We need our own big floor-mounted six-axis robot arm. Our customers in foundries and axle plants lift engine blocks and pallets of castings between machines, three shifts a day, and today we buy in the arm and keep almost none of the margin. It has to carry 350 kg, with the load's centre of mass up to 250 mm in front of the tool face and 200 mm off its axis. At full stretch I want at least 2.3 m from the turning axis to the wrist centre, still with the full load. Customers also hang about 20 kg of valves and hoses on the forearm. Speeds: at least 85°/s on the three big axes, 90°/s on the next two and 150°/s on the last. It should come back to a point within ±0.5 mm.

Cells are tight. The arm must turn a full circle with no dead sector, and with the arm upright the turning body and its drives must stay within 850 mm of the turning axis. Keep it under 1.9 t so the usual forklifts can place it. The body needs IP54; forearm and wrist get coolant and scale, so IP67 there. It runs from our existing six-axis cabinet, 200 V three-phase, and needs two air lines and two signal lines as far as the elbow.

Two faces are fixed. The tool face has six M12 threads and two 12 mm dowel holes on a 200 mm circle. Our floor plates take eight M20 bolts at ±270/±230 and ±230/±270 mm. We expect to sell 400 a year, and I'd like it built for under €40,000 each without the cabinet. How you make it and who supplies it is up to you.

---

**What 350 kg at full stretch asks of each joint**

The load weighs 3.43 kN. Its centre lies up to 520 mm ahead of the tilt axis (270 to the tool face plus 250) and 200 mm aside, a lever of 557 mm. The wrist's tilt therefore holds 1,910 N m and the last axis 690 N m. With the forearm level the load puts 3.43 × 1.77 = 6,070 N m on the elbow; with the arm's own weight I estimate 7,800. Three shifts mean that motors must hold these moments continuously, not at their peak.

**Keeping the forearm's moment off the lower arm's drive**

In a plain serial arm the elbow's drive sits at the elbow. At full stretch the shoulder then carries its own 8,100 N m and the elbow's 7,800 together, about 15,900, plus more than 130 kg of motor and reducer at the end of a 1,050 mm arm. That needs a much larger drive or a balancer, which costs money and mass.

I put both drives on the turret, on one axis. The right one tilts the lower arm. The left one turns a 400 mm crank, and a link copies its angle to the elbow casing. The link carries the forearm's moment past the shoulder drive, so each drive sees about 8,000 N m and both can be the same unit. No balancer is needed.

The price is the fold. At 66° from square the link's lever shrinks to 400 × cos 66° = 163 mm, and at the 17,500 N m allowed in programmed moves the link bears 107 kN. Its 115 × 50 mm section stands about 100 mm behind the line of its pins, so bending (97 MPa) and pull (19 MPa) add up to roughly 120 MPa, or 160 in an emergency stop. Ductile iron yields at 250 or more, but fatigue is still to be worked out. A spherical roller bearing of 100 × 150 mm passes this force between crank and lower arm. Soft aluminium blocks end the fold just past 66° and 61°.

**Two motor sizes for six axes**

Holding ±0.5 mm at such a reach calls for little lost motion, so all six reducers are cycloidal, and the bearings inside them serve as their joints' main bearings. Three motors of 40 N m drive the big axes and three of 12 N m the wrist. At 85% efficiency:

- Turning axis: ratio 178, 6,050 N m. It carries no weight, only inertia: 350 × 3.17² = 3,500 kg m² from the load, an estimated 5,000 in all. The 12,250 N m of programmed moves bring that to 100°/s in 0.7 s.
- Lower arm and elbow: ratio 249, 8,480 N m against an estimated 8,100 and 7,800.
- Wrist roll and tilt: ratios 216 and 215, about 2,190 N m against 1,910, which leaves 280 for the wrist's own weight.
- Tool axis: ratio 122, 1,240 N m against 690.

**A wrist with nothing electrical in it**

Motors in the wrist would stand in coolant and need power cables through two turning joints. Three of them weigh 44 kg. At the wrist they would add 540 N m to the elbow, where behind it they take off about 130. That swing of 670 N m would use nearly all the elbow drive's spare 680.

So the three motors stand behind the elbow and drive nested shafts through the forearm. The outer shaft turns the roll reducer at the forearm's nose. The middle one reaches the tilt reducer through a bevel pair. The inner one reaches the tool axis through two bevel pairs and three spur gears. The inner shaft, 19.05 mm thick, turns at 170/6 × 72 = 2,040 rpm. Unsupported it would whirl below that, by estimate, so a self-lubricating bush carries it near mid-length. The bevels have straight teeth, which an ordinary mill can cut.

**Castings, and where aluminium pays**

At 400 a year a pattern is soon paid for, while a welded turret would need fitting, welding and stress relief every time. Base, table, turret, lower arm, crank, link, elbow casing and wrist housings are sand-cast iron with machined seats; all but the base are ductile. The castings carry draft, and 3 mm of stock on their machined faces.

The forearm is cast aluminium, since its weight hangs on both shoulder drives. Its tube is 172 mm outside and 144 inside. The full 17,500 N m gives 17.5 × 10⁶ / 254,000 = 69 MPa, an emergency stop 96. In temper T6, still to be specified, A356 yields at 165 but bears only some 60 in fatigue, so the wall must be checked for the real cycles. The cable covers, the base hatch and the connector panel are laser-cut sheet, which needs no tooling. Gears are case-hardened; the forearm's shafts are drawn tube or bar with splined ends welded on.

**A full circle, with a stop**

A fixed post and a 36 mm dog would block (36 + 36)/410 rad, about 10°. Instead the dog pushes a post on a small lever from one hardened pin to the other, so the arm just passes 180° both ways. The dog bends in a crash and is renewed. But it takes up only 2.5 kJ, and at full stretch and speed the arm brings ½ × 5,000 × 1.745² = 7.6 kJ, which could tear it off. So the stop misses its purpose. Before release it must be made to take up at least that much, and 0.3 kJ more for each degree that it yields, since the motor may still push with 115 × 178 × 0.85 = 17,400 N m. The dog puts at most 110 kN on the post, or 110 × 410 = 45,100 N m. The 27,700 that the motor leaves of this would stop the arm in 7,600 / 27,700 = 0.27 rad, about 110 mm at the post. Still to be worked out is a part that yields so far, or else a greater force that post, pins, base and floor bolts can all bear. The model doesn't have such a stop yet.

**Sixteen lines through the middle**

Power, encoder, air and signal lines rise through a pipe of 88.9 mm bore inside the hollow base reducer. A loop under the deck spreads the twist over more than a metre. Ten lines go on up a channel in the lower arm's back, held in slit rubber combs, and pass close behind the elbow's axis, where their path changes least. Air and signals end in a box at the elbow.

**Building and servicing it**

Base, reducer, table and turret go up first. Lower arm and crank, already joined, are lowered between the turret's cheeks. Each shoulder reducer (396 mm) then passes through its cheek's 404 mm bore, followed by its mounting ring and motor. The upper arm is built on a bench, pinned on and linked. The wrist goes on before its motors, so that the shafts turn freely to find their splines. The harness is drawn up the pipe before the arm goes on; its plugs and the covers come last. Every reducer has a grease inlet and an outlet.

**Check against the brief**

- 350 kg at full stretch: not shown yet. On estimated masses the lower arm's drive has only about 5% to spare, the tightest torque margin of the six, and the elbow's about 6% with the offset load furthest out. The masses must be calculated, and the spur ratios raised if need be. The estimates include 25 kg on the forearm's three pads, against the 20 asked.
- Load offset: met at the tool axis, 690 of 1,240 N m. For roll and tilt the wrist's own moment must first be shown to stay under 280.
- Reach: met, 370 + 1,050 sin 75° + 1,266 cos 5° = 2,645 mm against 2,300, with the fold limit respected.
- Speeds: met by the gearing, 100, 95, 95, 105, 105 and 170°/s against 85, 90 and 150; the shoulder motors then run at 3,950 of their 4,000 rpm. Lifting the full load at full lean and full speed takes 8,100 × 1.66 / 0.85 = 15.8 kW from a motor rated at 5.5 kW, so full speed under full load isn't shown. The motor's torque curve and duty must prove it, or larger motors are needed.
- Full circle: met, ±180°.
- Turning body: met, about 750 mm of 850, at the shoulder motors' corners.
- Mass: about 1,720 kg of the 1,900 allowed, to be confirmed by weighing the first arm.
- Tool face, floor bolts and elbow lines: met, six M12 and two 12 mm holes on 200 mm, eight M20 at 270/230, two air and two signal lines.
- Supply: 200 V, but the buyer has yet to say whether the cabinet gives each big motor 36 A, and 105 at peak.
- Repeatability, IP54 and IP67: to be tested.
- Three shifts: the moments held at rest stay within the motors' continuous torque (lower arm 8,100 / 249 = 32.5 of 40 N m); their heating in fast cycles, the reducers' life and the harness's life in twist are to be tested. At the elbow the lines have 458 mm where the tightest fold takes 442.
- €40,000: not costed; quotes for 400 a year must come first. Shared motors and shoulder reducers, no balancer, castings, and straight bevels serve it.

Three joints need more than their screws. Between bare faces the tilt joint's fourteen would hold 14 × 38 kN × 0.15 × 0.088 m = 7,020 N m by friction. That covers the 4,900 of programmed moves but not the 8,410 of an emergency stop. The joint could then slip a fraction of a degree on to two dowels, and until the axis was zeroed again the tool face could be 0.2 / 88 × 270 = 0.6 mm off, more than the ±0.5 mm asked. So a diamond-coated steel shim, 0.1 mm thick, lies between the faces. It raises the friction from 0.15 to at least 0.3, which holds 14,040 N m. It goes in dry, hung on the dowels, and lies outside the O-ring that keeps the reducer's grease in. The tool axis has none yet: its case screws hold 12 × 24 kN × 0.15 × 0.099 m = 4,280 N m, an emergency stop brings 4,770, and no dowel backs them. A shim must be added there too. The tool flange's screws hold 12 × 38 kN × 0.15 × 0.060 m = 4,100 N m, and a dowel takes the rest.

design.py (build123d, millimetres) builds the pieces and their assembly, and ends with product, the parts list, where each made piece names the folder of its shop programs. Its other words: bodies: what moves as one, the first standing still; joins: how the copies of a body hold; joints: a tree, each at 0 in the pose drawn; stops: copies that meet at the end of a range; loops: pins that close a linkage; couples: gears, screws, belts and cables; followers: pushed along until they touch; cables: drawn only; order: each copy with the way it comes from, and how far; show: about six seconds of the product at work; stands: false if it is held, hung or bolted down; mounted: what a wall, door or bench holds; pushed: stays until it is moved on; yearly: how many are made in a year; spec: the ratings, loads, sizes and flows of such a product; drives: what moves each axis; tools: tool points with their payload; tolerances: datums, sizes and fits that matter, by piece. Part 1 of 5:

FILE: design.py
"""Links are drawn with X forward, Y to the robot's left and Z up; round pieces along their own Z.
A casting is drawn as it leaves the sand, and its table of cuts then turns it into the piece."""

import math
from collections import namedtuple
from functools import cache

from build123d import *


X, Y, Z = Vector(1, 0, 0), Vector(0, 1, 0), Vector(0, 0, 1)

# ---------------------------------------------------------------- axes and pose
J2_FORWARD, J2_HEIGHT = 370, 950
ARM, CRANK = 1050, 400
FOREARM_RISE, FOREARM, WRIST = 200, 1250, 270
J1_POSE, J5_POSE = -24, 47
J2_RANGE, J3_RANGE, OVERRUN = (-75, 75), (-133, 90), 2

# ---------------------------------------------------------------- shop sizes
STOCK = 3  # on the machined faces of castings
DRAFT, BLEND, SMALL_BLEND = 1.5, 6, 3
LEAD = 0.8  # lead-in chamfers
SLIP, PRESS, TIGHT = 0.04, 0.03, 0.01  # play of a small pilot; interference of a ground press fit and of a bearing's turning ring
HEAVY_PRESS = 0.09  # interference of a large turned seat
PIN_PLAY, PIN_POSITION = 0.05, 0.04  # two dowels that share a load: their play in the piece that goes on over them, and the position zone of all four holes
SLOT_ROOM = 1  # a dowel's slot is so much longer than wide
SHIM, FLOAT, END_FLOAT = 0.5, 1.5, 0.2  # a shim that is chosen at assembly, from 0.1 to 1; a floating bearing's room; a cross-located shaft's
PITCH = {4: 0.7, 5: 0.8, 6: 1, 8: 1.25, 10: 1.5, 12: 1.75, 16: 2, 20: 2.5}
TAP_DRILL = {4: 3.3, 5: 4.2, 6: 5, 8: 6.8, 10: 8.5, 12: 10.2, 16: 14, 20: 17.5}
CLEARANCE = {4: 4.5, 5: 5.5, 6: 6.6, 8: 9, 10: 11, 12: 13.5, 16: 17.5, 20: 22}
HEAD = {4: 7, 5: 8.5, 6: 10, 8: 13, 10: 16, 12: 18, 16: 24, 20: 30}
SINK = {6: 11, 8: 15, 10: 17.5, 12: 20, 16: 26}
HEX_KEY = {4: 3, 5: 4, 6: 5, 8: 6, 10: 8, 12: 10, 16: 14, 20: 17}

# Cuts. "way" points out of the metal, toward the spindle; "inner" is a diameter that is open already.
Facing = namedtuple("Facing", "at way d inner height", defaults=(0, STOCK))
Flat = namedtuple("Flat", "at way along length width height corner", defaults=(STOCK, 10))
Bore = namedtuple("Bore", "at way d depth inner fit", defaults=(0, True))
Spigot = namedtuple("Spigot", "at way d height outer")
BackFacing = namedtuple("BackFacing", "at way d inner height")
LineBore = namedtuple("LineBore", "at way d depth inner")  # too deep for an end mill: the boring head takes all of it
ClipGroove = namedtuple("ClipGroove", "at way d width inner")
Groove = namedtuple("Groove", "at way circles")  # for an O-ring that runs round these circles (u, v, radius), listed anticlockwise
Slot = namedtuple("Slot", "at way along width length depth")
Holes = namedtuple("Holes", "at way d depth thread tap sink sunk reamed pitch blind", defaults=(0, 0, 0, 0, False, 0, False))

Gear = namedtuple("Gear", "module teeth")
Bevel = namedtuple("Bevel", "module teeth face")
Key = namedtuple("Key", "width height length sunk")
Bearing = namedtuple("Bearing", "name bore outside width grams rows", defaults=(1,))
Seal = namedtuple("Seal", "bore outside width")
Motor = namedtuple("Motor", "square flange body cap spigot bolts screw shaft shaft_length key plug")
Reducer = namedtuple("Reducer", "spigot spigot_height flange flange_height body body_height bore rear face hollow pilot pilot_height "
                                "case_bolts carrier_bolts dowels dowel_room", defaults=(None, (0, 0)))
Bolts = namedtuple("Bolts", "size radius angles")


def cos(angle):
    return math.cos(math.radians(angle))


def sin(angle):
    return math.sin(math.radians(angle))


def frame(at, way, along=None):
    """The plane at a point that looks along way; its x is along, or else the first axis that lies in it."""
    return Plane(Vector(at), x_dir=along or (Y if abs(Vector(way).X) > 0.9 else X), z_dir=way)


def evenly(count, first=0):
    return tuple(first + 360 * k / count for k in range(count))


def spots(at, way, places, along=None):
    plane = frame(at, way, along)
    return [plane.from_local_coords(place) for place in places]


def circle(at, way, bolts):
    return spots(at, way, [(bolts.radius * cos(a), bolts.radius * sin(a)) for a in bolts.angles])


def corners(u, v):
    return [(u, v), (-u, v), (-u, -v), (u, -v)]


def tapped(at, way, size, length, through=False):
    """Tapped holes; a blind one is drilled deeper than its thread, for the tap's lead and the drill's point."""
    depth = length if through else length + math.ceil(1.5 * PITCH[size] + TAP_DRILL[size] / 5)
    return Holes(at, way, TAP_DRILL[size], depth, size, length, pitch=PITCH[size])


def cleared(at, way, size, depth, sunk=0):
    return Holes(at, way, CLEARANCE[size], depth, sink=SINK[size] if sunk else 0, sunk=sunk)


def reamed(at, way, d, depth):
    return Holes(at, way, d, depth, reamed=True)


def slotted(at, centre, way, d, depth):
    """For a dowel that only stops the turn: its slot points at the pilot or the dowel that centres the piece"""
    return Slot(at, way, (Vector(centre) - at).normalized(), d + SLIP, d + SLIP + SLOT_ROOM, depth)


def slot_and_hole(slot, hole, way, d, depth):
    return [reamed([hole], way, d, depth), slotted(slot, hole, way, d, depth)]


def port(at, way, size, depth, seat=(0, 0)):
    """A grease port: a fine thread, and in a thick wall the way on into the chamber. A taper thread seals by itself; a plug with a head needs a seat."""
    thread = Holes([Vector(at)], way, size - PORT_PITCH, depth, size, depth, *seat, pitch=PORT_PITCH)
    if depth < 2 * PORT_THREAD:
        return [thread]
    return [thread._replace(depth=PORT_THREAD + 4, tap=PORT_THREAD), Holes([Vector(at)], way, size - 2, depth)]


def zero_mark(at, way):
    """Each axis stands at zero when the marks on its two links are in line; its encoder gives the rest"""
    return Holes([Vector(at)], way, *ZERO_MARK, blind=True)


def sealed_bore(at, way, d, depth, inner):
    """A pilot bore with a step at its mouth, in which the mating face squeezes an O-ring."""
    width, step = O_RING_GROOVE
    return [Bore(at, way, d + 2 * width, step, inner, fit=False), Bore(Vector(at) - way * step, way, d, depth - step, inner)]


def pilot(d):
    """The size of a large spigot for a bore of d: its play grows with it."""
    return d - round(d / 2000, 2)


def centres(a, b):
    return a.module * (a.teeth + b.teeth) / 2


def tip(gear):
    return gear.module * (gear.teeth + 2)


# ---------------------------------------------------------------- bought units
KEY_6, KEY_8, KEY_10, FLAT_KEY = Key(6, 6, 18, 3.5), Key(8, 7, 28, 4), Key(10, 8, 40, 5), Key(10, 6, 25, 3.7)  # DIN 6885
KEY_ROOM = 0.6  # over the key's back, and the radius in the keyway's corners
MAIN_MOTOR = Motor(174, 20, 245, 287, 114.3, 100, 12, 35, 70, KEY_10, 42)
WRIST_MOTOR = Motor(130, 14, 212, 250, 110, 72.5, 8, 24, 50, KEY_8, 32)
MOTOR_SPIGOT, MOTOR_COLLAR, DRAW_SCREW = 6, 8, 8
SOCKET, SOCKET_THREAD, ENCODER_PLUG, PLUG_LENGTH = 16, 10, 22, 44

J1_REDUCER = Reducer(460, 20, 520, 73, 464, 108, 390, -30, 112, 138, 200, 8, Bolts(12, 245, evenly(24, 7.5)), Bolts(16, 150, evenly(18)))
SHOULDER_REDUCER = Reducer(340, 12, 396, 60, 342, 117, 320, -20, 125, 56, 230, 8, Bolts(12, 184, evenly(24, 7.5)), Bolts(16, 142, evenly(20)))
WRIST_REDUCER = Reducer(210, 12, 284, 20, 240, 78, 200, -8, 80, 76, 120, 6, Bolts(10, 129, evenly(12, 15)), Bolts(10, 88, evenly(20, 9)))
J5_REDUCER = WRIST_REDUCER._replace(carrier_bolts=Bolts(10, 88, tuple(a for a in evenly(20, 9) if cos(a) > -0.5)),
                                    dowels=Bolts(12, 88, (135, 225)),  # two dowels stand for the screws that the wrist's neck leaves no room for
                                    dowel_room=(0.2, 2))  # the pilot centres, so the carrier is ordered with its holes so much wider and deeper than the dowels
J6_REDUCER = Reducer(160, 12, 216, 18, 180, 46, 148, -8, 48, 40, 90, 5, Bolts(8, 99, evenly(12, 15)),
                     Bolts(10, 60, tuple(a + b for a in evenly(3) for b in (-30, -10, 10, 30))), Bolts(8, 62, (60,)))
J1_STAGE, SHOULDER_STAGE, J4_STAGE, J5_STAGE, J6_STAGE = 39, 68, 79, 101, 72  # the reducers' own ratios
O_RING, O_RING_GROOVE = 3, (4, 2.4)  # cord; width and depth, which squeeze it by a fifth
O_RING_SUNK = O_RING_GROOVE[1] - O_RING / 2

# Bearings and seals
B23020 = Bearing("sealed spherical roller bearing 23020-2RS", 100, 150, 37, 2200, rows=2)
B3815 = Bearing("double-row angular-contact ball bearing 3815", 75, 95, 15, 210, rows=2)
B33112, B32008 = Bearing("tapered roller bearing 33112", 60, 100, 30, 920), Bearing("tapered roller bearing 32008", 40, 68, 19, 280)
B6007, B61907, B61911 = Bearing("ball bearing 6007", 35, 62, 14, 155), Bearing("ball bearing 61907-2RS",
    35, 55, 10, 80), Bearing("ball bearing 61911-2RS", 55, 80, 13, 190)
B61916, B61912, B6005 = Bearing("ball bearing 61916", 80, 110, 16, 380), Bearing("ball bearing 61912",
    60, 85, 13, 200), Bearing("ball bearing 6005", 25, 47, 12, 80)
B6206, B61903 = Bearing("ball bearing 6206", 30, 62, 16, 200), Bearing("ball bearing 61903", 17, 30, 7, 16)
B61905 = Bearing("ball bearing 61905", 25, 42, 9, 45)
PIPE_SEAL, ELBOW_SEAL, EYE_SEAL, FOREARM_SEAL, HUB_SEAL = Seal(100, 125, 12), Seal(60, 90, 10), Seal(50, 68, 7), Seal(80, 100, 10), Seal(75, 90, 6)
NOSE_SEAL, CARTRIDGE_SEAL, MITRE_SEAL = Seal(75, 100, 10), Seal(55, 85, 8), Seal(25, 40, 7)
CIRCLIP, CIRCLIP_GROOVE = (62, 2), (65, 2.15)  # DIN 472
NIPPLE, PLUG, PORT_PITCH, PORT_THREAD, PORT_SEAT = 8, 10, 1, 11, (16, 1)  # the grease ports: M8 x 1 for DIN 71412, M10 x 1 for DIN 906 and ISO 9974
ZERO_MARK, GAUGE_PIN, GAUGE_AT = (4, 3), 8, -324  # J1 stands at zero when a pin drops through the table into the base

# ---------------------------------------------------------------- gears
BACKLASH = 0.05  # off each tooth
J1_PINION, J1_WHEEL = Gear(2.5, 23), Gear(2.5, 105)
SHOULDER_PINION, SHOULDER_SPUR = Gear(1.5, 18), Gear(1.5, 66)
# The elbow's wheels grow toward the front, so that each pinion passes clear of the wheels behind its own
ELBOW_PINIONS = {"J4": Gear(2, 26), "J5": Gear(2, 31), "J6": Gear(2, 36)}
ELBOW_WHEELS = {"J4": Gear(2, 71), "J5": Gear(2, 66), "J6": Gear(2, 61)}
WRIST_SPUR = Gear(2.5, 27)
LARGE_MITRE, SMALL_MITRE = Bevel(4, 20, 11), Bevel(3, 16, 9)
MITRE_DEDENDUM, MITRE_BACKLASH = 1.4, 0.05
SPLINES, SPLINE_PLAY = {"J4": Gear(1.5, 38), "J5": Gear(1.25, 28), "J6": Gear(1, 16)}, 0.06  # involute, centred by their flanks

# ---------------------------------------------------------------- base
BASE_FRONT, BASE_REAR, BASE_SIDE, BASE_TOP, BASE_SEAT, BASE_WALL = 348, -476.5, 305, 170, 210, 16
BASE_SOLE, BASE_PAD, BASE_DECK, BASE_CEILING = 8, 35, 160, 145
BASE_PLAN = [(344, 160, 9), (278, 160, 20), (178, 250, 20), (178, 301, 9), (-190, 301, 9), (-190, 270, 20), (-262, 198, 20), (-360, 198)]
BASE_ROOM = [(326, 142, 10), (270, 142, 20), (160, 242, 20), (160, 283, 10), (-152, 283, 20), (-255, 180, 20), (-330, 180, 10)]
FOOT_PLAN = [(170, 150), (BASE_FRONT, 150, 4), (BASE_FRONT, 278, 6), (321, BASE_SIDE, 6), (170, BASE_SIDE, 4)]
FLOOR_BOLTS, FLOOR_HOLE, FLOOR_SINK = corners(270, 230) + corners(230, 270), 24, (38, 5)
EYEBOLTS = corners(278, 278) + corners(313, 278)
BOX_FRONT, BOX_SIDE, BOX_ROOM = -345, 262, (244, 26, 192)
BASE_NOTCH = (50, 88)
SIDE_PADS, SIDE_PAD_HOLES = ((152, BASE_SIDE), (-432, 265)), (80, 140)
TOP_PADS = [(308, 110, BASE_TOP + 14), (308, -110, BASE_TOP + 14), (-440, 150, BASE_SEAT + 6), (-440, -150, BASE_SEAT + 6)]
HATCH, HATCH_SIZE, HATCH_WINDOW = (-35, -BASE_SIDE - 1, 88), (280, 152), (226, 96)
HATCH_SCREWS = corners(128, 64)
PANEL_AT, PANEL_SIZE, PANEL_SHEET, COVER_SHEET = (BASE_REAR, 0, 109), (516, 196), 4.76, 1.9
PANEL_SCREWS = corners(240, 91) + [(100, 91), (-100, 91), (0, -91)]
# Sockets of size 24B and 10B: width, length, height, the four M4 screws' spacings, and the panel's window
POWER_SOCKETS, POWER_SOCKET = [(-212, -9), (-148, -9)], (43, 140, 32, (32, 130), (35, 112))
SIGNAL_SOCKETS, SIGNAL_SOCKET = [(-87, -32), (150, -36)], (43, 93, 32, (32, 83), (35, 65))
BATTERY_AT, BATTERY_CASE, CELL = (0, -12), (104, 100, 68, 22), (34.2, 61.5)  # the largest cell of IEC size R20
UNIONS, UNION, EARTH_AT = [(200, -14), (200, -54)], 16, (82, -22)
# J1's stop: the dog swings a lever from one limit pin to the other, so that J1 passes 180 degrees by one degree each way
SWING_AT, SWING_PAD, SWING_ARM, SWING_WIDTH, SWING_THICK, SWING = Vector(-372, 0, 214), (-410, 0, 112, 150, 20), 56, 56, 19.05, 50
SWING_BUSH, SWING_FLANGE, SWING_PLAY, POST_STEPS, POST_HEIGHT = 32, (48, 4), 0.5, [(50, 0), (36, 18)], 48
SWING_END_PLAY = 1  # the lever's faces stay as rolled, and it swings free under the bush's flange
LIMIT_PIN, LIMIT_SUNK, LIMIT_ALONG, POST_SCREW = (20, 60), 40, 46, 20  # pins and post outlast the dog
LIMIT_PINS = [SWING_AT + Vector(-LIMIT_ALONG, s * (SWING_WIDTH + LIMIT_PIN[0]) / 2).rotate(Axis.Z, -s * SWING) for s in (1, -1)]
BASE_NIPPLE = (-48, 282, 186)  # its passage runs between two of the reducer's screws
PIPE, PIPE_BORE, PIPE_BOSS_TOP, PIPE_SEAT, PIPE_TOP = 100, 88.9, 176, 156, 446
# The harness's lines, each with its diameter and its place (radius, angle) in the pipe; the last ten go on up the arm, side by side
LINES = {
    "J1 power": (18, 28, 180), "J1 encoder": (6, 34, 210), "J2 power": (18, 28, 300), "J2 encoder": (6, 34, 330),
    "J3 power": (18, 28, 120), "J3 encoder": (6, 34, 150),
    "J5 power": (11, 28, 0), "J5 encoder": (6, 34, 30), "J4 power": (11, 28, 240), "J4 encoder": (6, 34, 270), "user 1": (7, 11, 270), "user 2": (7, 11, 180),
    "J6 power": (11, 28, 60), "J6 encoder": (6, 34, 90), "air 1": (8, 11, 0), "air 2": (8, 11, 90),
}
LANES = {name: 12 * (k - 4.5) for k, name in enumerate(list(LINES)[6:])}
GROMMET, GROMMET_SEAT, COMB, RUBBER, SLIT = PIPE_BORE + 2, 451, (132, 39), 20, 0.6
HANGER_AT, HANGER, LOOP_RADIUS, LOOP_HEIGHT = Vector(-250, 110, 80), (24, 124), 85, 46  # the base's grommet and the loop from there to the pipe

# ---------------------------------------------------------------- table and turret
TABLE, TABLE_BOTTOM, TABLE_TOP = 690, BASE_SEAT + J1_REDUCER.face, 355
TABLE_FACES, TABLE_PARTING, TABLE_STOP_HOLES = (620, 596), TABLE_BOTTOM + 12, Bolts(12, 324, evenly(24, 7.5))
TABLE_NOTCHES, TABLE_NOTCH = (75, -75), (306, 56, 6)
# The dog is cut from a rolled angle; its bracket backs it down to the tongue, and two dowels take the shear and twist. It holds J1's peak, 43 kN at the post.
# From about 75 kN the tongue bends in its own plane, takes up 2.5 kJ in 26 mm at under 110 kN, and is renewed
BRACKET_SIZE, BRACKET_FRONT, BRACKET_SCREWS, BRACKET_DOWELS, BRACKET_DOWEL = (38.1, 176, 63.5), 300, (-34, 0, 34), (-70, 70), (16, 40)
DOG_SCREWS, DOG_SCREW_HEIGHT = (-51, -17, 17, 51), 284
DOG_ANGLE, DOG_WALL, DOG_BOTTOM, DOG_TIP, DOG_WIDTHS, DOG_CORNER = (139.7, 63.5), 15.875, 256, 435, (130, 60, 36), 10
FOOT, FOOT_TOP = 586, 395
FOOT_BOLTS = Bolts(16, 262, [-37, -23, -9, 9, 23, 37, 90, 110, 130, 150, 170, 190, 270])
FOOT_DOWELS, DOWEL = Bolts(12, 262, [0, 140]), (12, 30)
TUB_SIDE, TUB_WALL, TUB_CHAMFER = 288, 20, 66
TUB_KNEE, TUB_LIP = (495, 470), (665, 772)
TUB_PROFILE = [(40, 412), (438, 412), TUB_KNEE, TUB_LIP, (600, 830), (370, 1060), (178, 1108), (40, 935)]
TUB_ROOM = [(0, 432), (429, 432), (479, 483), (720, 911), (720, 1250), (0, 1250)]
TUB_PLAN = [(720, TUB_SIDE), (135, TUB_SIDE, 130), (20, 222)]
SKIRT_PLAN = [(60, 232), (-237, 232, 230), (-237, -55, 12), (-275, -99, 10), (-228, -228, 230), (-99, -275, 10), (-55, -232, 12), (60, -232)]
SKIRT_ROOM = [(800, 268), (142, 268, 110), (42, 210, 60), (-217, 210, 208), (-217, -62, 12), (-253, -103, 10), (-212, -212, 200),
              (-103, -253, 10), (-62, -210, 12), (42, -210, 60), (142, -268, 110), (800, -268)]
SKIRT_TOP = [(-320, 578), (-50, 578, 45), (-50, 822, 15), (200, 1135), (-320, 1135)]
SKIRT_NOTCH = [(-200, 640), (-200, 578), (-95, 578, 45), (-95, 460, 40), (165, 460, 40), (165, 578, 40), (215, 578), (215, 640)]
LEFT_WINDOW, RIGHT_WINDOW = [(-14, 655, 8), (44, 655, 8), (44, 725, 8), (-14, 725, 8)], [(0, 765, 25), (88, 765, 15), (88, 862, 25), (0, 862, 45)]
CLIP_SPOTS = {1: (10, 636), -1: (20, 744)}
CHEEK, CHEEK_IN, CHEEK_OUT, CHEEK_BORE, CHEEK_ROOM = 500, 210, 293, 404, 412
FORK_PADS, FORK_PAD, FORK_PAD_HEIGHT, FORK_PAD_FACE, FORK_PITCH = (155, 385), (115, 48), 452, CHEEK_OUT, 30
SKIRT_SIDE, SKIRT_HOLES, SKIRT_PAD = 232, [(10, 477), (34, 477)], (-30, 788)
GEAR_ROOM, GEAR_ROOM_TOP, SEAL_BOSS, SEAL_BOSS_TOP, SEAL_FLOOR = 284, 406, 150, 442, 420
FOOT_O_RING, J1_CARRIER_O_RING, J1_OUTLET = 440, 350, (100, -60, GEAR_ROOM_TOP + 20)  # both rings run outside the table's screws
J1_MOTOR_ANGLE, J1_MOTOR_SEAT = 225, 488
J1_MOTOR_AT = Vector(centres(J1_PINION, J1_WHEEL) * cos(J1_MOTOR_ANGLE), centres(J1_PINION, J1_WHEEL) * sin(J1_MOTOR_ANGLE), J1_MOTOR_SEAT)
J1_MOTOR_WAY = Vector(cos(J1_MOTOR_ANGLE), sin(J1_MOTOR_ANGLE))
WHEEL_SEAT, WHEEL_WIDTH, WHEEL_BORE, WHEEL_BOLTS = 368, 30, 130, Bolts(8, 78, evenly(6))
SLEEVE, J1_PINION_TEETH, SHOULDER_PINION_TEETH = 50, (88, 122), (203, 223)  # from the motor's face

# ---------------------------------------------------------------- shoulder
CASE_FACE = 155
RING_RIM, RING_DISH, RING_BOSS, RING_BOSS_D, RING_RIM_IN, RING_POCKET = 33, 22, 42, 330, 412, 8
RING_SPIGOT = CHEEK_OUT - CASE_FACE - SHOULDER_REDUCER.face
RING_BOLTS, RING_NOTCHES, RING_DOWEL = Bolts(16, 228, evenly(12, 15)), evenly(3, 90), Bolts(12, 228, [270])
RING_THREADS = Bolts(10, 228, [90 - a for a in (-22.5, -30, -37.5, -52.5, -67.5, -82.5, -90, -97.5, -112.5, -127.5,
                                                -142.5, -150, -172.5, 22.5, 37.5, 52.5, 67.5, 82.5, 90, 97.5, 112.5, 127.5)])
RING_NIPPLE, RING_SCALLOPS = (0, 106, RING_BOSS), Bolts(36, 100, (70, 110))
ARM_OUTLET, CRANK_OUTLET = Vector(222, -136, 0), Vector(207, 119, 0)  # beyond the reducers, so that fresh grease passes through them
# The stops of J2 and J3: past each end of the range, a lug on arm or crank meets a block of soft aluminium that a lug on the cheek backs.
# The block holds drive and weight together, 142 kN; in a crash it is crushed, takes up 2.5 kJ in 10 mm, and is renewed
ARM_LUG, CRANK_LUG, LUG_RADII, LUG_END = (21, 63), (195, 225), (211, 249), 205
STOP_FACES = {-1: (ARM_LUG[1] - J2_RANGE[0] + OVERRUN, ARM_LUG[0] - J2_RANGE[1] - OVERRUN + 360),
              1: (CRANK_LUG[1] + J3_RANGE[1] + OVERRUN, CRANK_LUG[0] + J3_RANGE[0] - OVERRUN + 360)}
STOP_RADII, STOP_END, BUFFER, BUFFER_RADIUS = (209, 246), 174, (38.1, 31.75, 40), 226
SPUR_PLACE, SPUR_ROOM, SPUR_FLOOR, CRANKSHAFT = (-41, -25), 244, 106, 30
SUPPORT_FACE, SUPPORT_WALL = 72, 8  # the support bearing passes the link's force between lower arm and crank; its seat's boss runs on past it
SUPPORT_BOSS_END = SUPPORT_FACE - B23020.width - SUPPORT_WALL

# ---------------------------------------------------------------- lower arm: rows of z, rear, front, right, left
ARM_ROWS = [(70, -140, 200, -150, 70), (170, -130, 200, -150, 70), (225, -112, 200, -168, 70),
            (252, -96, 200, -168, 71), (280, -83, 200, -168, 78), (310, -75, 200, -168, 96),
            (345, -75, 200, -168, 126), (380, -75, 200, -168, 152), (405, -75, 200, -168, 163), (430, -75, 200, -168, 168),
            (570, -75, 200, -168, 168), (612, -75, 200, -171, 171), (893, -75, 130, -190, 190), (1000, -75, 100, -200, 200), (1035, -72, 80, -202, 202)]
ARM_STRETCHES = [(0, 2, True), (2, 5, False), (5, 9, False), (9, 14, True)]  # first and last row, and whether it runs straight from row to row
ARM_WALL, ARM_CORNER = 14, 24
ARM_BARREL, ARM_FLANGE, ARM_DISC = 324, 444, 384
EAR, EAR_IN, EAR_OUT = 174, 148, 214
ARM_MOUTH = [(-81, 715), (39, 930, 30), (220, 930), (220, 1200), (-100, 1200)]
ARM_THROAT = [(-105, 1000), (-105, 900, 30), (-60, 835, 40), (60, 835, 40), (105, 900, 30), (105, 1000)]
GROOVE, GROOVE_DEPTH, GROOVE_START, ARM_COMBS = (-90, 40), 38, 300, (410, 660)
ARM_COVER = [(-114, 385, 8), (64, 385, 8), (64, 700, 8), (-114, 700, 8)]
ARM_COVER_SCREWS = [(y, z) for y in (-103, 53) for z in (400, 542, 685)]
ARM_BOSSES, ARM_BOSS = [(-10, 312, 174), (70, 305, 174), (146, 275, 174), (10, 816, 194), (97, 765, 194), (-40, 728, 194), (47, 677, 194)], 40
ARM_REAR_BOSSES, ARM_PAD = [(148, 460), (-146, 345), (170, 960), (-170, 960)], (152, 375, 44, 130)
# Half a degree past J2 + J3 = -66 and 61, the crank's inner ear meets a block of soft aluminium low on the arm's back, and the casing's lever one
# on the floor of the arm's mouth. A block bears 168 kN, and J3's peak with the weight puts 98 at most on it. In a crash it takes up 2.5 kJ in 12 mm
# and is renewed; nothing else meets within 18 mm. Ribs in the arm carry the seats to its walls
FOLDS, FOLD_BUFFER, LOW_FOLD, HIGH_FOLD = (-66.5, 61.5), (25.4, 38.1, 32), (-64, 45, 345), (82, 54)
FOLD_PAD, FOLD_RIB = (28, 46), (22, 110)
CAP, CAP_LEFT, CAP_RIGHT, CAP_BOLTS, CAP_TAB = 168, 7.94, 26, Bolts(8, 70, evenly(4, 30)), (92, 28)
LEFT_CAP_SCREWS = [(75 * cos(a), 75 * sin(a)) for a in evenly(4, 67)] + [(0, CAP_TAB[0])]
ELBOW_BEARING_AT, ELBOW_SEAL_AT, HUB_FACE, HUB_BORE_DEPTH = 170, 152, 145, 50

# ---------------------------------------------------------------- crank and link
FORK_IN, FORK_OUT, FORK_EAR = 60, 135, 30
LINK_MIDDLE, LINK_THICK, EYE, EYE_WIDTH, EYE_SEAT = (FORK_IN + FORK_OUT) / 2, 50, 116, 65, 26
LINK_OUTLINE = [(-54, -14), (-148, 285, 120), (-161, 430, 120), (-54, ARM + 6), (55, ARM - 8), (-43, 410, 120), (-38, 330, 120), (52, 16)]
LINK_BOSSES = [(-136, 345), (-140, 420)]
PIN_FLANGE, PIN_FLANGE_HEIGHT, PIN_BOLTS = 114, 15, Bolts(6, 46, evenly(12))
CRANK_DISC, CRANK_HOLES = 494, Bolts(12, 228, [a for a in evenly(24, 7.5) if not 135 < a < 235])
CRANK_OUTER = [(-205, -120), (-205, 62), (-CRANK, 50), (-CRANK, -58)]
CRANK_INNER = [(-225, -92, 12), (-225, -56, 10), (-332, 44, 60), (-CRANK, 50), (-CRANK, -58)]  # its top falls away, to pass the lower arm's back when the robot folds
CRANK_WEB = [(-254, -80, 8), (-254, -38, 10), (-289, -5, 10), (-326, -42, 8), (-326, -64, 8)]
# A box carries the fork to the hub
CRANK_GUSSET, GUSSET_FACE = [(-320, -70, 8), (-320, -42, 8), (-246, 32, 20), (-128, 40, 10), (-90, -100, 10), (-150, -150, 20), (-212, -108, 20)], 78
GUSSET_ROOM, GUSSET_WALL, GUSSET_WINDOW = [(-284, -60, 8), (-284, -36, 8), (-238, 11, 10), (-130, 18), (-100, -90), (-149, -124, 10), (-203, -88, 20)], 22, ((-228, 0, -34), 40)

# ---------------------------------------------------------------- elbow casing and forearm, from the elbow's axis
MOTOR_FACE, MOTOR_PLATE_THICK, GEAR_WALL, CASING_FACE = -180, 25, -144, -10
MOTOR_PLATE = [(-30, 184, 14), (30, 184, 14), (184, 30, 14), (184, -30, 14), (112, -102, 10), (-112, -102, 10), (-184, -30, 14), (-184, 30, 14)]
CASING_BODY, CASING_ROOM, CASING_WALL, ELBOW_FLANGE, ELBOW_BOLTS, ELBOW_DOWEL = 236, 158, 14, 300, Bolts(12, 134, evenly(20, 9)), Bolts(12, 134, [90])
WRIST_MOTOR_WAYS = {"J4": Z, "J5": -Y, "J6": Y}
WHEEL_PLACES, WHEEL_FACE = {"J4": -96, "J5": -121, "J6": -142}, 16
PINION_ROOM, PINION_BOSS, PINION_BOSS_ENDS = 84, 104, {"J4": -63, "J5": -88, "J6": -88}
CASING_CHEEK = [(-20, 165), (-172, 165), (-172, 84, 10), (-140, 72, 10), (-136, -55, 15), (0, -55), (-20, 20)]
HUB, HUB_IN, HUB_TUBE = 140, 95, 84
LEVER = [(-120, -55, 10), (-120, 78), (-335, 78), (-335, 53), (-155, -55, 10)]
LEVER_POCKET = [(-150, -25, 16), (-150, 62, 12), (-295, 62, 5)]
LEVER_EAR = [(-195, -31), (-195, 2), (-325, 80, 10), (-412, 80, 20), (-466, -4, 42), (-420, -66, 42), (-265, 11, 40)]
LEVER_FACE, LEVER_EAR_FACE = HUB_FACE - 2, FORK_OUT + FORK_EAR
# The outer ear runs on along the lever's slanting rib
LEVER_SLOPE = [(-190, LEVER_FACE), (-212, LEVER_FACE, 40), (-260, LEVER_EAR_FACE, 40), (-275, LEVER_EAR_FACE), (-275, 175), (-190, 175)]
LEVER_WEB = [(-120, -55), (-120, 78), (-412, 78, 20), (-468, -4, 42), (-424, -68, 42), (-330, -55)]
LEVER_PAD, CASING_BOSSES = [(-380, 57), (-345, 57)], {1: [(-95, 88)], -1: [(-115, 92), (-68, 92)]}
CASING_PORTS, CASING_PORT_AT = {NIPPLE: Vector(0, cos(28), sin(28)), PLUG: -Y}, (-62, 124)
HUB_COMB, BOW_AT, BEND = Vector(-69, -20, 13), (-6, ARM - 85), 36  # the harness is held close behind the elbow's axis, where its way changes least
BEAM_END, BEAM_SIDE, BEAM_BOTTOM, BEAM_TOP, BEAM_BOSSES = -325, -112, -50, 75, [(-283, 35), (-214, 35)]
OUTLET_REAR, OUTLET_TOP, OUTLET_BOTTOM, OUTLET_LEFT, OUTLET_SCREWS, OUTLET_SHEET, OUTLET_BEND = -445, 122, -55, 0, [(-312, -28), (-312, 50)], 3.04, 3.2
OUTLET_UNIONS, OUTLET_SOCKETS = [(-36, 30), (-36, -14)], [(-80, 72), (-80, -10)]
TRAY_SCREWS = [(-300, -104), (-300, 45), (-190, -104)]
TRAY_OUTLINE = [(-310, -113.5), (-180, -113.5), (-180, -95), (-250, -95), (-250, 35), (-282, 35), (-282, 54.5), (-310, 54.5)]
TRAY_TOP, TRAY_COMB = BEAM_BOTTOM - 6, (-254, -33)
FOREARM_SPIGOT, FOREARM_SPIGOT_END, FOREARM_SEAT, NOSE = 170, -40, 10, 915
FOREARM_SKIN = [(112, 12), (100, 30, 30), (87, 54, 30), (87, 74, 6), (92, 80, 4), (92, 96, 4), (86, 104, 6), (86, 748, 6),
                (92, 756, 4), (92, 776, 4), (87, 784, 6), (87, 796, 30), (101, 830, 80), (146, 876, 8)]
NOSE_WALL = (856, 872)  # it shuts J4's grease off from the forearm's tube
FOREARM_ROOM = [(102, NOSE + STOCK), (102, NOSE_WALL[1], 4), (62, NOSE_WALL[1]), (59, NOSE_WALL[1] + STOCK), (44, NOSE_WALL[1] + STOCK), (44, NOSE_WALL[0]),
                (94, NOSE_WALL[0], 6), (74, 812, 40), (72, 790), (72, 40, 20), (46, 10, 8), (46, FOREARM_SPIGOT_END - STOCK)]
FOREARM_PADS, FOREARM_PAD_TOP, FOREARM_PLUG, FOREARM_PLUG_WAY = (158, 330, 668), 98, Vector(850, -129, 0), Vector(-1, -1, 0).normalized()
# The drive shafts: two drawn tubes and a bar, each with a splined end butt-welded to both of its ends and then straightened
SHAFTS, TUBE_WALL, END_PLAY, CHIP_ROOM = {"J4": 60.325, "J5": 38.1, "J6": 19.05}, 6.35, 1.5, 3
SPLINE_LENGTHS, SPLINE_NECK, SPLINE_END = {"J4": 32, "J5": 30, "J6": 22}, 16, 80
# The ends of the two inner shafts have pilots, which centre them and back their seams. So no root bead stands in the middle shaft's bore,
# and the bore of its ends, 1.25 wider than the shaft bush, leaves room for the seam's shrinkage and the pilot's play
END_PILOTS, END_PILOT_LENGTH, END_PILOT_PLAY, MIDDLE_END_BORE = {"J5": 32, "J6": 8}, 10, 0.06, 26.5
# All six splines and their sockets' chip rooms are packed for life with a molybdenum disulphide coupling grease that doesn't fling out
SHAFT_MOUTHS = {"J4": (CASING_FACE, NOSE_WALL[0] + 2), "J5": (-75, FOREARM - 185), "J6": (-114, FOREARM - 148)}  # where each enters its two hubs

# ---------------------------------------------------------------- wrist, from its centre
BODY_REAR, BODY_RIGHT, BODY_FLANGE, BODY_GRIP = NOSE + WRIST_REDUCER.face - FOREARM, -60, 238, 33
BODY_NOSE, BODY_ROOM, BODY_LEFT, HUB_END = 124, 94, 62, 86  # the hub's bearing carries the tilting housing's left side
CARTRIDGE, CARTRIDGE_FLANGE, CARTRIDGE_NOSE, CARTRIDGE_SEAT = (98, 96), 8, 50, -231  # its two lands
CARTRIDGE_SHIM, CARTRIDGE_BOLTS = 0.61, Bolts(5, 54.5, evenly(6))  # the shim is chosen at assembly
MITRE_BEARING_AT, SMALL_BEARING_AT, SUPPORT_AT = 50, 32, 72
SMALL_TAIL_AT, MITRE_SEAL_AT, LARGE_TAIL_AT, CARTRIDGE_SEAL_AT = 96, 107, 146, 162
BODY_RIM, BODY_RIM_HOLES = BODY_REAR + 12, Bolts(6, BODY_FLANGE / 2, (-18, 18))
DRIVER_HOLES = Bolts(12, J5_REDUCER.carrier_bolts.radius, (-55, 55))  # under the oblong cover: the housing is swung to bring one over each of J5's carrier screws
FRICTION_SHIM = (150, 198, 0.1)  # diamond-coated, between J5's carrier and the wrist body, outside the carrier's O-ring: it doubles the friction there
DRUM_FACE = BODY_RIGHT - FRICTION_SHIM[2] - WRIST_REDUCER.face + WRIST_REDUCER.flange_height
DRUM, DRUM_IN, DRUM_COVER, DRUM_RECESS = 282, -85, 25, 15
J6_FACE, J6_PLATE, J6_PLATE_BACK = WRIST - 80, 220, 163
GEARBOX_OUTLINE = [(-84, -85, 42), (J6_FACE + STOCK, -85, 20), (J6_FACE + STOCK, 85, 20), (-84, 85, 42)]
GEARBOX_BOTTOM, GEARBOX_FLOOR, GEARBOX_FACE, COVER_FACE = 80, 86, 113, 130
COVER_OUTLINE = [(-84, -85, 42), (204, -85, 42), (204, 85, 42), (-84, 85, 42)]
COVER_SCREWS = [(x, s * z) for x, z in ((-70, 58), (20, 75), (95, 75), (174, 58)) for s in (1, -1)]
COVER_PLUGS = [(-48, 50), (-48, -50), (168, 0)]
SPUR_STEP, SPUR_SEAT, SPUR_WIDTH = centres(WRIST_SPUR, WRIST_SPUR), 88, 20
FLANGE, FLANGE_NECK, FLANGE_RIM, FLANGE_PILOT = 250, 224, 24, (125, 8)
FLANGE_THICK = WRIST - J6_FACE - J6_REDUCER.face
TOOL_BOLTS, TOOL_DOWELS = Bolts(12, 100, evenly(6, 30)), Bolts(12, 100, evenly(2))


# ================================================================ features
def outline(plane, points):
    """A sketch through points (u, v) or (u, v, corner radius)."""
    with BuildSketch(plane) as sketch:
        Polygon(*[p[:2] for p in points], align=None)
        for u, v, radius in (p for p in points if len(p) > 2):
            fillet(sketch.vertices().sort_by_distance((u, v, 0))[0], radius)
    return sketch.sketch


def oblong(u, v, length, width, radius=0):
    return [(u + a, v + b, radius) if radius else (u + a, v + b) for a, b in corners(length / 2, width / 2)]


def both_sides(half):
    return half + [(p[0], -p[1], *p[2:]) for p in reversed(half)]


def prism(plane, points, height, edge=0, taper=0):
    """An outline extruded along its plane's normal; edge rounds both of its rims."""
    with BuildPart() as part:
        extrude(outline(plane, points), height, dir=plane.z_dir, taper=taper)
        if edge:
            rims = part.faces().sort_by(Axis(plane.origin, plane.z_dir))
            fillet(rims[0].edges() + rims[-1].edges(), edge)
    return part.part


def from_top(points, z0, z1, mode=Mode.ADD, **form):
    add(prism(Plane.XY.offset(z0), points, z1 - z0, **form), mode=mode)


def from_side(points, y0, y1, mode=Mode.ADD, **form):
    add(prism(Plane.XZ.offset(-max(y0, y1)), points, abs(y1 - y0), **form), mode=mode)


def from_front(points, x0, x1, mode=Mode.ADD, **form):
    add(prism(Plane.YZ.offset(x0), points, x1 - x0, **form), mode=mode)


def round_body(profile):
    with BuildPart() as part:
        revolve(outline(Plane.XZ, profile), Axis.Z)
    return part.part


def turned(profile, at=(0, 0, 0), way=Z, mode=Mode.ADD):
    """A profile of (radius, height) revolved about way, at one point or at each of a list."""
    with Locations(*[frame(p, way) for p in (at if isinstance(at, list) else [at])]):
        add(round_body(profile), mode=mode)


def boss(at, way, d, start, end, edge=0, mode=Mode.ADD):
    rim = [(d / 2, z, edge) if edge else (d / 2, z) for z in (start, end)]
    turned([(0, start), *rim, (0, end)], at, way, mode)


def hollow(at, way, d, start, end, edge=0):
    boss(at, way, d, start, end, edge, Mode.SUBTRACT)


def sector(radii, angles, y0, y1):
    """A lug that curves about Y, between two angles from +X toward +Z."""
    way = Vector(cos(angles[0]), 0, sin(angles[0]))
    section = oblong(sum(radii) / 2, (y0 + y1) / 2, radii[1] - radii[0], abs(y1 - y0), SMALL_BLEND)
    with BuildPart() as lug:
        revolve(outline(frame(ORIGIN, way.cross(Y), way), section), Axis(ORIGIN, -Y), angles[1] - angles[0])
    return lug.part


def blend(casting, radius=BLEND):
    """Rounds the inside corner where the last feature meets the casting."""
    fillet(casting.edges(Select.NEW), radius)


def band(inner, outer, z0, z1):
    return [(inner / 2, z0), (outer / 2, z0), (outer / 2, z1), (inner / 2, z1)]


def belt_arcs(circles, grow=0):
    """Where a belt round the circles lies on each of them: start, middle and end, and the radius."""
    leave = [math.degrees(math.atan2(q - v, p - u) - math.acos((r - s) / math.hypot(p - u, q - v)))
             for (u, v, r), (p, q, s) in zip(circles, circles[1:] + circles[:1])]
    spans = [(a, (b - a) % 360) for a, b in zip(leave[-1:] + leave, leave)]
    return [([Vector(u + (r + grow) * cos(a + t * turn), v + (r + grow) * sin(a + t * turn)) for t in (0, 0.5, 1)], r + grow)
            for (u, v, r), (a, turn) in zip(circles, spans)]


def belt(circles, grow=0):
    if len(circles) == 1:
        return Wire.make_circle(circles[0][2] + grow, Plane(circles[0][:2]))
    arcs = [points for points, _ in belt_arcs(circles, grow)]
    return Wire([edge for a, b in zip(arcs, arcs[1:] + arcs[:1]) for edge in (Edge.make_three_point_arc(*a), Edge.make_line(a[2], b[0]))])


def machine(cuts):
    """Takes a table of cuts out of the part that is being built."""
    for cut in cuts:
        if isinstance(cut, Flat):
            add(prism(frame(cut.at, cut.way, cut.along), oblong(0, 0, cut.length, cut.width, cut.corner), cut.height), mode=Mode.SUBTRACT)
            continue
        if isinstance(cut, Slot):
            with BuildSketch(frame(cut.at, cut.way, cut.along)) as slot:
                SlotOverall(cut.length, cut.width)
            extrude(slot.sketch, cut.depth, dir=-cut.way, mode=Mode.SUBTRACT)
            continue
        if isinstance(cut, Groove):
            outer, inner = (frame(cut.at, cut.way) * Face(belt(cut.circles, s * O_RING_GROOVE[0] / 2)) for s in (1, -1))
            extrude(outer - inner, O_RING_GROOVE[1], dir=-cut.way, mode=Mode.SUBTRACT)
            continue
        if isinstance(cut, Facing):
            profile = band(0, cut.d, 0, cut.height)
        elif isinstance(cut, BackFacing):
            profile = band(cut.inner, cut.d, -cut.height, 0)
        elif isinstance(cut, LineBore):
            profile = band(0, cut.d, -cut.depth, 0)
        elif isinstance(cut, ClipGroove):
            profile = band(0, cut.d, 0, cut.width)
        elif isinstance(cut, Spigot):
            r, top = cut.d / 2, cut.height
            profile = [(r, 0), (cut.outer / 2, 0), (cut.outer / 2, top), (r - LEAD, top), (r, top - LEAD)]
        elif isinstance(cut, Bore):
            r = cut.d / 2
            profile = [(0, -cut.depth), (r, -cut.depth), *([(r, -LEAD), (r + LEAD, 0)] if cut.fit else [(r, 0)]), (0, 0)]
        else:
            steps = [(cut.d, cut.depth)] * (cut.depth > cut.tap) + [(cut.thread, cut.tap)] * bool(cut.thread) + [(cut.sink, cut.sunk)] * bool(cut.sink)
            tops = [-depth for _, depth in steps[1:]] + [STOCK if cut.sink else 0]
            profile = [(0, -cut.depth), *[(d / 2, z) for (d, depth), top in zip(steps, tops) for z in (-depth, top)], (0, tops[-1])]
        turned(profile, cut.at, cut.way, Mode.SUBTRACT)


def flank(module, teeth, radius, backlash):
    """Half the angle that a tooth of 20 degrees' pressure angle fills at a radius."""
    pitch = module * teeth / 2
    involute = lambda r: math.tan(a := math.acos(min(1, pitch * cos(20) / r))) - a
    return math.degrees((math.pi * module / 2 - backlash) / (2 * pitch) + involute(pitch) - involute(radius))


def toothed(gear, z, backlash=BACKLASH, depths=(1.25, 1)):
    """The outline of a spur gear, with a tooth on +X; depths are its dedendum and addendum, in modules."""
    pitch = gear.module * gear.teeth / 2
    root, top = pitch - depths[0] * gear.module, pitch + depths[1] * gear.module
    foot = max(root, pitch * cos(20))
    point = lambda r, a, side: Vector(r * cos(a + side * flank(*gear, r, backlash)), r * sin(a + side * flank(*gear, r, backlash)))
    edges = []
    for a in evenly(gear.teeth):
        for side in (-1, 1):
            edges.append(Edge.make_three_point_arc(*[point(r, a, side) for r in (foot, (foot + top) / 2, top)]))
            if foot > root:
                edges.append(Edge.make_line(point(root, a, side), point(foot, a, side)))
        edges += [Edge.make_line(point(top, a, -1), point(top, a, 1)), Edge.make_line(point(root, a, 1), point(root, a + 360 / gear.teeth, -1))]
    return Pos(0, 0, z) * Face(Wire(edges))


def hobbed(gear, z0, z1, backlash=BACKLASH):
    """Cuts the tooth gaps into the part that is being built."""
    with BuildPart() as gaps:
        boss((0, 0, 0), Z, tip(gear) + 4, z0, z1)
        extrude(toothed(gear, z0, backlash), z1 - z0, dir=Z, mode=Mode.SUBTRACT)
    add(gaps.part, mode=Mode.SUBTRACT)


SOCKET_DEPTHS = (0.55, 1.2)


def spline_bore(name):
    return SPLINES[name].module * (SPLINES[name].teeth - 1)


def spline_socket(name, z0, z1):
    """Broaches a drive shaft's spline into the bore of the part that is being built."""
    extrude(toothed(SPLINES[name], z0, 0, SOCKET_DEPTHS), z1 - z0, dir=Z, mode=Mode.SUBTRACT)

def mitre_gap(gear, backlash=MITRE_BACKLASH):
    """One flank of a tooth gap on the back cone, from root to above the tip: (radius, sideways, distance from the apex)."""
    pitch, teeth = gear.module * gear.teeth / 2, gear.teeth / cos(45)
    back, points = pitch / cos(45), []
    for rise in (-MITRE_DEDENDUM, -0.7, -0.35, 0, 0.35, 0.7, 1.15):
        r = back + rise * gear.module
        half = 180 / teeth - flank(gear.module, teeth, r, backlash)
        height = r * cos(half) - back
        points.append((pitch + height * cos(45), r * sin(half), pitch - height * sin(45)))
    return points


def mitre_rim(gear):
    """Front edge, tip and heel of a mitre gear's blank, as (radius, distance from the apex)."""
    pitch, rise = gear.module * gear.teeth / 2, gear.module * cos(45)
    small = 1 - gear.face * cos(45) / pitch
    return [(small * (pitch + rise), small * (pitch - rise)), (pitch + rise, pitch - rise), (pitch - 2 * rise, pitch + 2 * rise)]


def mitred(gear):
    """Cuts the gaps of a straight mitre gear whose apex is the origin; a tooth lies on +X."""
    half = mitre_gap(gear)
    rim = [Vector(p) for p in half + [(r, -s, z) for r, s, z in reversed(half)]]
    gap = Solid.make_loft([Wire.make_polygon([p * size for p in rim]) for size in (0.5, 1.03)], ruled=True)
    with PolarLocations(0, gear.teeth, start_angle=180 / gear.teeth):
        add(gap, mode=Mode.SUBTRACT)


def hexagon(across, z0, z1, mode=Mode.ADD, sides=6):
    """A prism with a flat toward +Y."""
    r = across / 2 / cos(180 / sides)
    from_top([(r * cos(a), r * sin(a)) for a in evenly(sides, 90 + 180 / sides)], z0, z1, mode)


def keyway_reach(shaft, key):
    return shaft / 2 + key.height - key.sunk + KEY_ROOM


def keyway(shaft, key, z0, z1):
    reach = keyway_reach(shaft, key)
    from_top(oblong(reach / 2, 0, reach, key.width, KEY_ROOM), z0, z1, Mode.SUBTRACT)


def key_shape(shaft, key, z, mode):
    """A round-ended key on the +X side of a shaft, or its seat."""
    with BuildSketch(Plane((shaft / 2 - key.sunk, 0, z), x_dir=Z, z_dir=X)) as sketch:
        SlotOverall(key.length, key.width)
    extrude(sketch.sketch, key.height, dir=X, mode=mode)


def stepped(steps, end):
    """Points of a turned face from (diameter, where it starts) steps, up to end."""
    return [(d / 2, z) for (d, start), (_, stop) in zip(steps, steps[1:] + [(0, end)]) for z in (start, stop)]


def chamfered(points, *where, lead=LEAD):
    """The same points with a lead-in at the corners of these numbers."""
    out = []
    for k, point in enumerate(points):
        if k in [w % len(points) for w in where]:
            ways = [(Vector(points[(k + s) % len(points)]) - Vector(point)).normalized() * lead for s in (-1, 1)]
            out += [(point[0] + w.X, point[1] + w.Y) for w in ways]
        else:
            out.append(point)
    return out


def lathe_profile(outside, inside=None):
    """A closed profile from the outer and the inner face, both listed along +Z; square ends get a lead-in."""
    points = outside + (inside or [(0, outside[0][1]), (0, outside[-1][1])])[::-1]
    square = lambda k: points[k][0] > 0 and points[k][0] in (points[k - 1][0], points[(k + 1) % len(points)][0])
    return chamfered(points, *filter(square, (0, len(outside) - 1, len(outside), len(points) - 1)))


# ================================================================ base
ORIGIN = (0, 0, 0)
PANEL = frame(PANEL_AT, -X, -Y)
BASE_CUTS = [
    *[Flat((sx * 259, sy * 228, 0), -Z, X, 200, 180) for sx, sy in corners(1, 1)],
    Facing((0, 0, BASE_SEAT), Z, 560, J1_REDUCER.spigot - 2 * STOCK),
    Bore((0, 0, BASE_SEAT), Z, J1_REDUCER.spigot, J1_REDUCER.spigot_height + 2, J1_REDUCER.spigot - 2 * STOCK),
    Facing((0, 0, PIPE_BOSS_TOP), Z, 150, PIPE_BORE),
    Bore((0, 0, PIPE_BOSS_TOP), Z, PIPE, PIPE_BOSS_TOP - PIPE_SEAT, PIPE_BORE),
    Flat((SWING_PAD[0], 0, SWING_AT.Z), Z, X, SWING_PAD[2] + 20, SWING_PAD[3] + 20),
    tapped(circle((0, 0, BASE_SEAT), Z, J1_REDUCER.case_bolts), Z, 12, 26),
    tapped([SWING_AT], Z, 16, 29),
    reamed(LIMIT_PINS, Z, LIMIT_PIN[0], LIMIT_SUNK),
    Holes(spots((0, 0, BASE_PAD), Z, FLOOR_BOLTS), Z, FLOOR_HOLE, BASE_PAD, sink=FLOOR_SINK[0], sunk=FLOOR_SINK[1]),
    tapped(spots(ORIGIN, Z, EYEBOLTS), -Z, 20, BASE_PAD, through=True),
    Flat(PANEL_AT, -X, Y, 560, 240, 9),
    tapped(spots(PANEL_AT, -X, PANEL_SCREWS, -Y), -X, 6, 14),
    Flat(HATCH, -Y, X, HATCH_SIZE[0] + 20, HATCH_SIZE[1] + 30),
    tapped(spots(HATCH, -Y, HATCH_SCREWS), -Y, 6, 12),
]
BASE_PORT = port(Vector(BASE_NIPPLE) + Y * 16, Y, NIPPLE, 80)
BASE_JIG = [
    *[tapped([Vector(x, s * y, z) for x, y in SIDE_PADS for z in SIDE_PAD_HOLES], Y * s, 12, 10) for s in (1, -1)],
    *BASE_PORT,
    Holes([Vector(GAUGE_AT, 0, BASE_TOP)], Z, GAUGE_PIN, 12, blind=True),
    tapped([Vector(x, y + k * 18, z) for x, y, z in TOP_PADS for k in (-1, 1)], Z, 10, 12),
]


def base_hollow():
    """The room under the deck and in the connector box."""
    side, low, high = BOX_ROOM
    with BuildPart() as room:
        from_top(both_sides(BASE_ROOM), -20, BASE_CEILING)
        for angle in evenly(4, 45):  # ribs under the reducer's seat
            add(prism(frame(ORIGIN, Vector(cos(angle + 90), sin(angle + 90)), Vector(cos(angle), sin(angle))).offset(-7),
                      [(95, -150), (300, -150), (300, -60), (95, -125)], 14), mode=Mode.SUBTRACT)
        turned([(0, BASE_CEILING - 1), (PIPE_BORE / 2 + 7, BASE_CEILING - 1), (PIPE_BORE / 2, BASE_CEILING + 5, 6),
                (PIPE_BORE / 2, PIPE_BOSS_TOP + 10), (0, PIPE_BOSS_TOP + 10)])
        from_front(oblong(HANGER_AT.Y + 10, HANGER_AT.Z + 20, HANGER[1] + 20, HANGER[1] + 40, 20),
                   HANGER_AT.X - HANGER[0] / 2, HANGER_AT.X + HANGER[0] / 2, Mode.SUBTRACT)
        boss(HANGER_AT, X, PIPE_BORE, -HANGER[0], HANGER[0])
        from_front(oblong(0, (low + high) / 2, 2 * side, high - low, 34), BASE_REAR - 20, BOX_FRONT - BASE_WALL)
        from_front(oblong(0, 80, 356, 108, 20), BOX_FRONT - 30, -300)
        hollow(SWING_AT, Z, 44, -42, -10)
        hollow(LIMIT_PINS, Z, 2 * LIMIT_PIN[0] + 6, -LIMIT_SUNK - 12, -10)
        from_side(oblong(HATCH[0], HATCH[2], *HATCH_WINDOW, 20), -BASE_SIDE - 20, -270)
        from_front(oblong(0, 0, BASE_NOTCH[0], 2 * BASE_NOTCH[1], 10), 310, BASE_FRONT + 20)
    return room.part


@cache
def base_casting():
    with BuildPart() as base:
        from_top(both_sides(BASE_PLAN), BASE_SOLE, BASE_TOP, taper=1.1)
        rear = BASE_REAR - 5
        from_top(oblong((rear + BOX_FRONT) / 2, 0, BOX_FRONT - rear, 2 * BOX_SIDE, 8), BASE_SOLE, BASE_SEAT, taper=0.8)
        blend(base)
        for sx, sy in corners(1, 1):
            from_top([(sx * p[0], sy * p[1], *p[2:]) for p in FOOT_PLAN], -STOCK, BASE_PAD)
        turned([(0, 150), (282, 150), (282, BASE_TOP - 1), (268, BASE_TOP + 10, 12), (262, BASE_SEAT + STOCK), (0, BASE_SEAT + STOCK)])
        blend(base)
        from_top(oblong(*SWING_PAD), BASE_SEAT - 10, SWING_AT.Z + STOCK, taper=4)
        blend(base, SMALL_BLEND)
        for x, y in SIDE_PADS:
            for s in (1, -1):
                from_side(oblong(x, 86, 44, 152, 6), s * (y - 12), s * y)
        for x, y, z in TOP_PADS:
            from_top(oblong(x, y, 44, 76, 8), z - 16, z, taper=4)
            blend(base, SMALL_BLEND)
        from_side(oblong(HATCH[0], HATCH[2], *HATCH_SIZE, 8), HATCH[1] - STOCK, HATCH[1] + 25)
        from_side([(BASE_NIPPLE[0] + a, z, *r) for a, z, *r in ((-22, 160), (22, 160), (18, 202, 14), (-18, 202, 14))], 250, BASE_NIPPLE[1] + 16)
        turned([(0, PIPE_BOSS_TOP + STOCK), (66, PIPE_BOSS_TOP + STOCK), (68, BASE_DECK, 6), (222, BASE_DECK, 6),
                (J1_REDUCER.spigot / 2 - STOCK, 180), (J1_REDUCER.spigot / 2 - STOCK, 230), (0, 230)], mode=Mode.SUBTRACT)
        add(base_hollow(), mode=Mode.SUBTRACT)
    return base.part


def make_base():
    with BuildPart() as base:
        add(base_casting())
        machine(BASE_CUTS + BASE_JIG)
    return base.part


# ================================================================ table and turret
TABLE_THICK = TABLE_TOP - TABLE_BOTTOM
CARRIER_SCREWS = cleared(circle((0, 0, TABLE_TOP), Z, J1_REDUCER.carrier_bolts), Z, 16, TABLE_THICK, 17)
BRACKET_HOLES, BRACKET_PINS = ([Vector(BRACKET_FRONT - BRACKET_SIZE[0] / 2, y, TABLE_BOTTOM) for y in row] for row in (BRACKET_SCREWS, BRACKET_DOWELS))
TABLE_CUTS = [
    Facing((0, 0, TABLE_BOTTOM), -Z, TABLE_FACES[0] + 6, J1_REDUCER.pilot - 2 * STOCK),
    Bore((0, 0, TABLE_BOTTOM), -Z, J1_REDUCER.pilot, J1_REDUCER.pilot_height + 2, J1_REDUCER.pilot - 2 * STOCK),
    tapped(BRACKET_HOLES, -Z, 12, 21),
    reamed(BRACKET_PINS, -Z, BRACKET_DOWEL[0], BRACKET_DOWEL[1] / 2),
    Facing((0, 0, TABLE_TOP), Z, TABLE_FACES[1] + 6, J1_REDUCER.pilot - 2 * STOCK),
    Groove((0, 0, TABLE_TOP), Z, [(0, 0, (FOOT_O_RING + O_RING) / 2)]),
    CARRIER_SCREWS,
    reamed(circle((0, 0, TABLE_TOP), Z, FOOT_DOWELS), Z, DOWEL[0], DOWEL[1] / 2),
]
TABLE_JIG = [*[tapped(circle((0, 0, TABLE_TOP), Z, bolts), Z, bolts.size, TABLE_THICK, through=True) for bolts in (FOOT_BOLTS, TABLE_STOP_HOLES)],
             Holes([Vector(GAUGE_AT, 0, TABLE_TOP)], Z, GAUGE_PIN, TABLE_THICK)]


@cache
def table_casting():
    bore, low, high = J1_REDUCER.pilot / 2 - STOCK, TABLE_BOTTOM - STOCK, TABLE_TOP + STOCK
    under, upper = (d / 2 for d in TABLE_FACES)
    with BuildPart() as table:
        turned([(bore + 0.6, low), (under - 1, low), (under + 2, TABLE_BOTTOM + 1, 3), (TABLE / 2 - 0.5, TABLE_BOTTOM + 1, 2),
                (TABLE / 2, TABLE_PARTING), (TABLE / 2 - 0.5, TABLE_TOP - 1, 7),
                (upper + 2, TABLE_TOP - 1, 3), (upper - 1, high), (bore + 0.6, high), (bore, TABLE_PARTING)])
        start, width, depth = TABLE_NOTCH
        for angle in TABLE_NOTCHES:
            add(prism(frame(Z * (TABLE_TOP - depth), Z, Vector(cos(angle), sin(angle))), oblong(start + 30, 0, 60, width, 8), 20, taper=-2), mode=Mode.SUBTRACT)
    return table.part


def make_table():
    with BuildPart() as table:
        add(table_casting())
        machine(TABLE_CUTS + TABLE_JIG)
    return table.part


J2_AT = Vector(J2_FORWARD, 0, J2_HEIGHT)
SIDES = {1: Y, -1: -Y}


def ring_frame(side):
    """On a cheek's outer face, looking outward, with y up."""
    return frame(J2_AT + Y * side * CHEEK_OUT, SIDES[side], X * -side)


def on_ring(side, bolts):
    return [ring_frame(side).from_local_coords(p) for p in circle(ORIGIN, Z, bolts)]


def buffer_seats(side):
    """Where a cheek's two blocks lie on its lug, from J2's axis, each looking toward the lug that strikes it."""
    ways = [(Vector(cos(a), 0, sin(a)), Vector(sin(a), 0, -cos(a)) * turn) for a, turn in zip(STOP_FACES[side], (1, -1))]
    return [frame(out * BUFFER_RADIUS + Y * side * (STOP_END + BUFFER[1] / 2) - way * BUFFER[2], way, out) for out, way in ways]


def cheek_lug(side):
    with BuildPart() as lug:
        add(sector(STOP_RADII, STOP_FACES[side], side * STOP_END, side * (CHEEK_IN + 10)))
        for seat in buffer_seats(side):
            add(prism(seat, oblong(0, 0, 80, 80), BUFFER[2] + 10), mode=Mode.SUBTRACT)
    return lug.part


def motor_bolts(motor):
    return Bolts(motor.screw, motor.bolts, evenly(4, 45))


FOOT_SCREWS = cleared(circle((0, 0, FOOT_TOP), Z, FOOT_BOLTS), Z, 16, FOOT_TOP - TABLE_TOP, 2)
J1_PORT = port(J1_OUTLET, Z, PLUG, J1_OUTLET[2] - GEAR_ROOM_TOP)
FORK_HOLES = {s: [Vector(x + k * FORK_PITCH, s * FORK_PAD_FACE, FORK_PAD_HEIGHT) for x in FORK_PADS for k in (-1, 0, 1)] for s in SIDES}
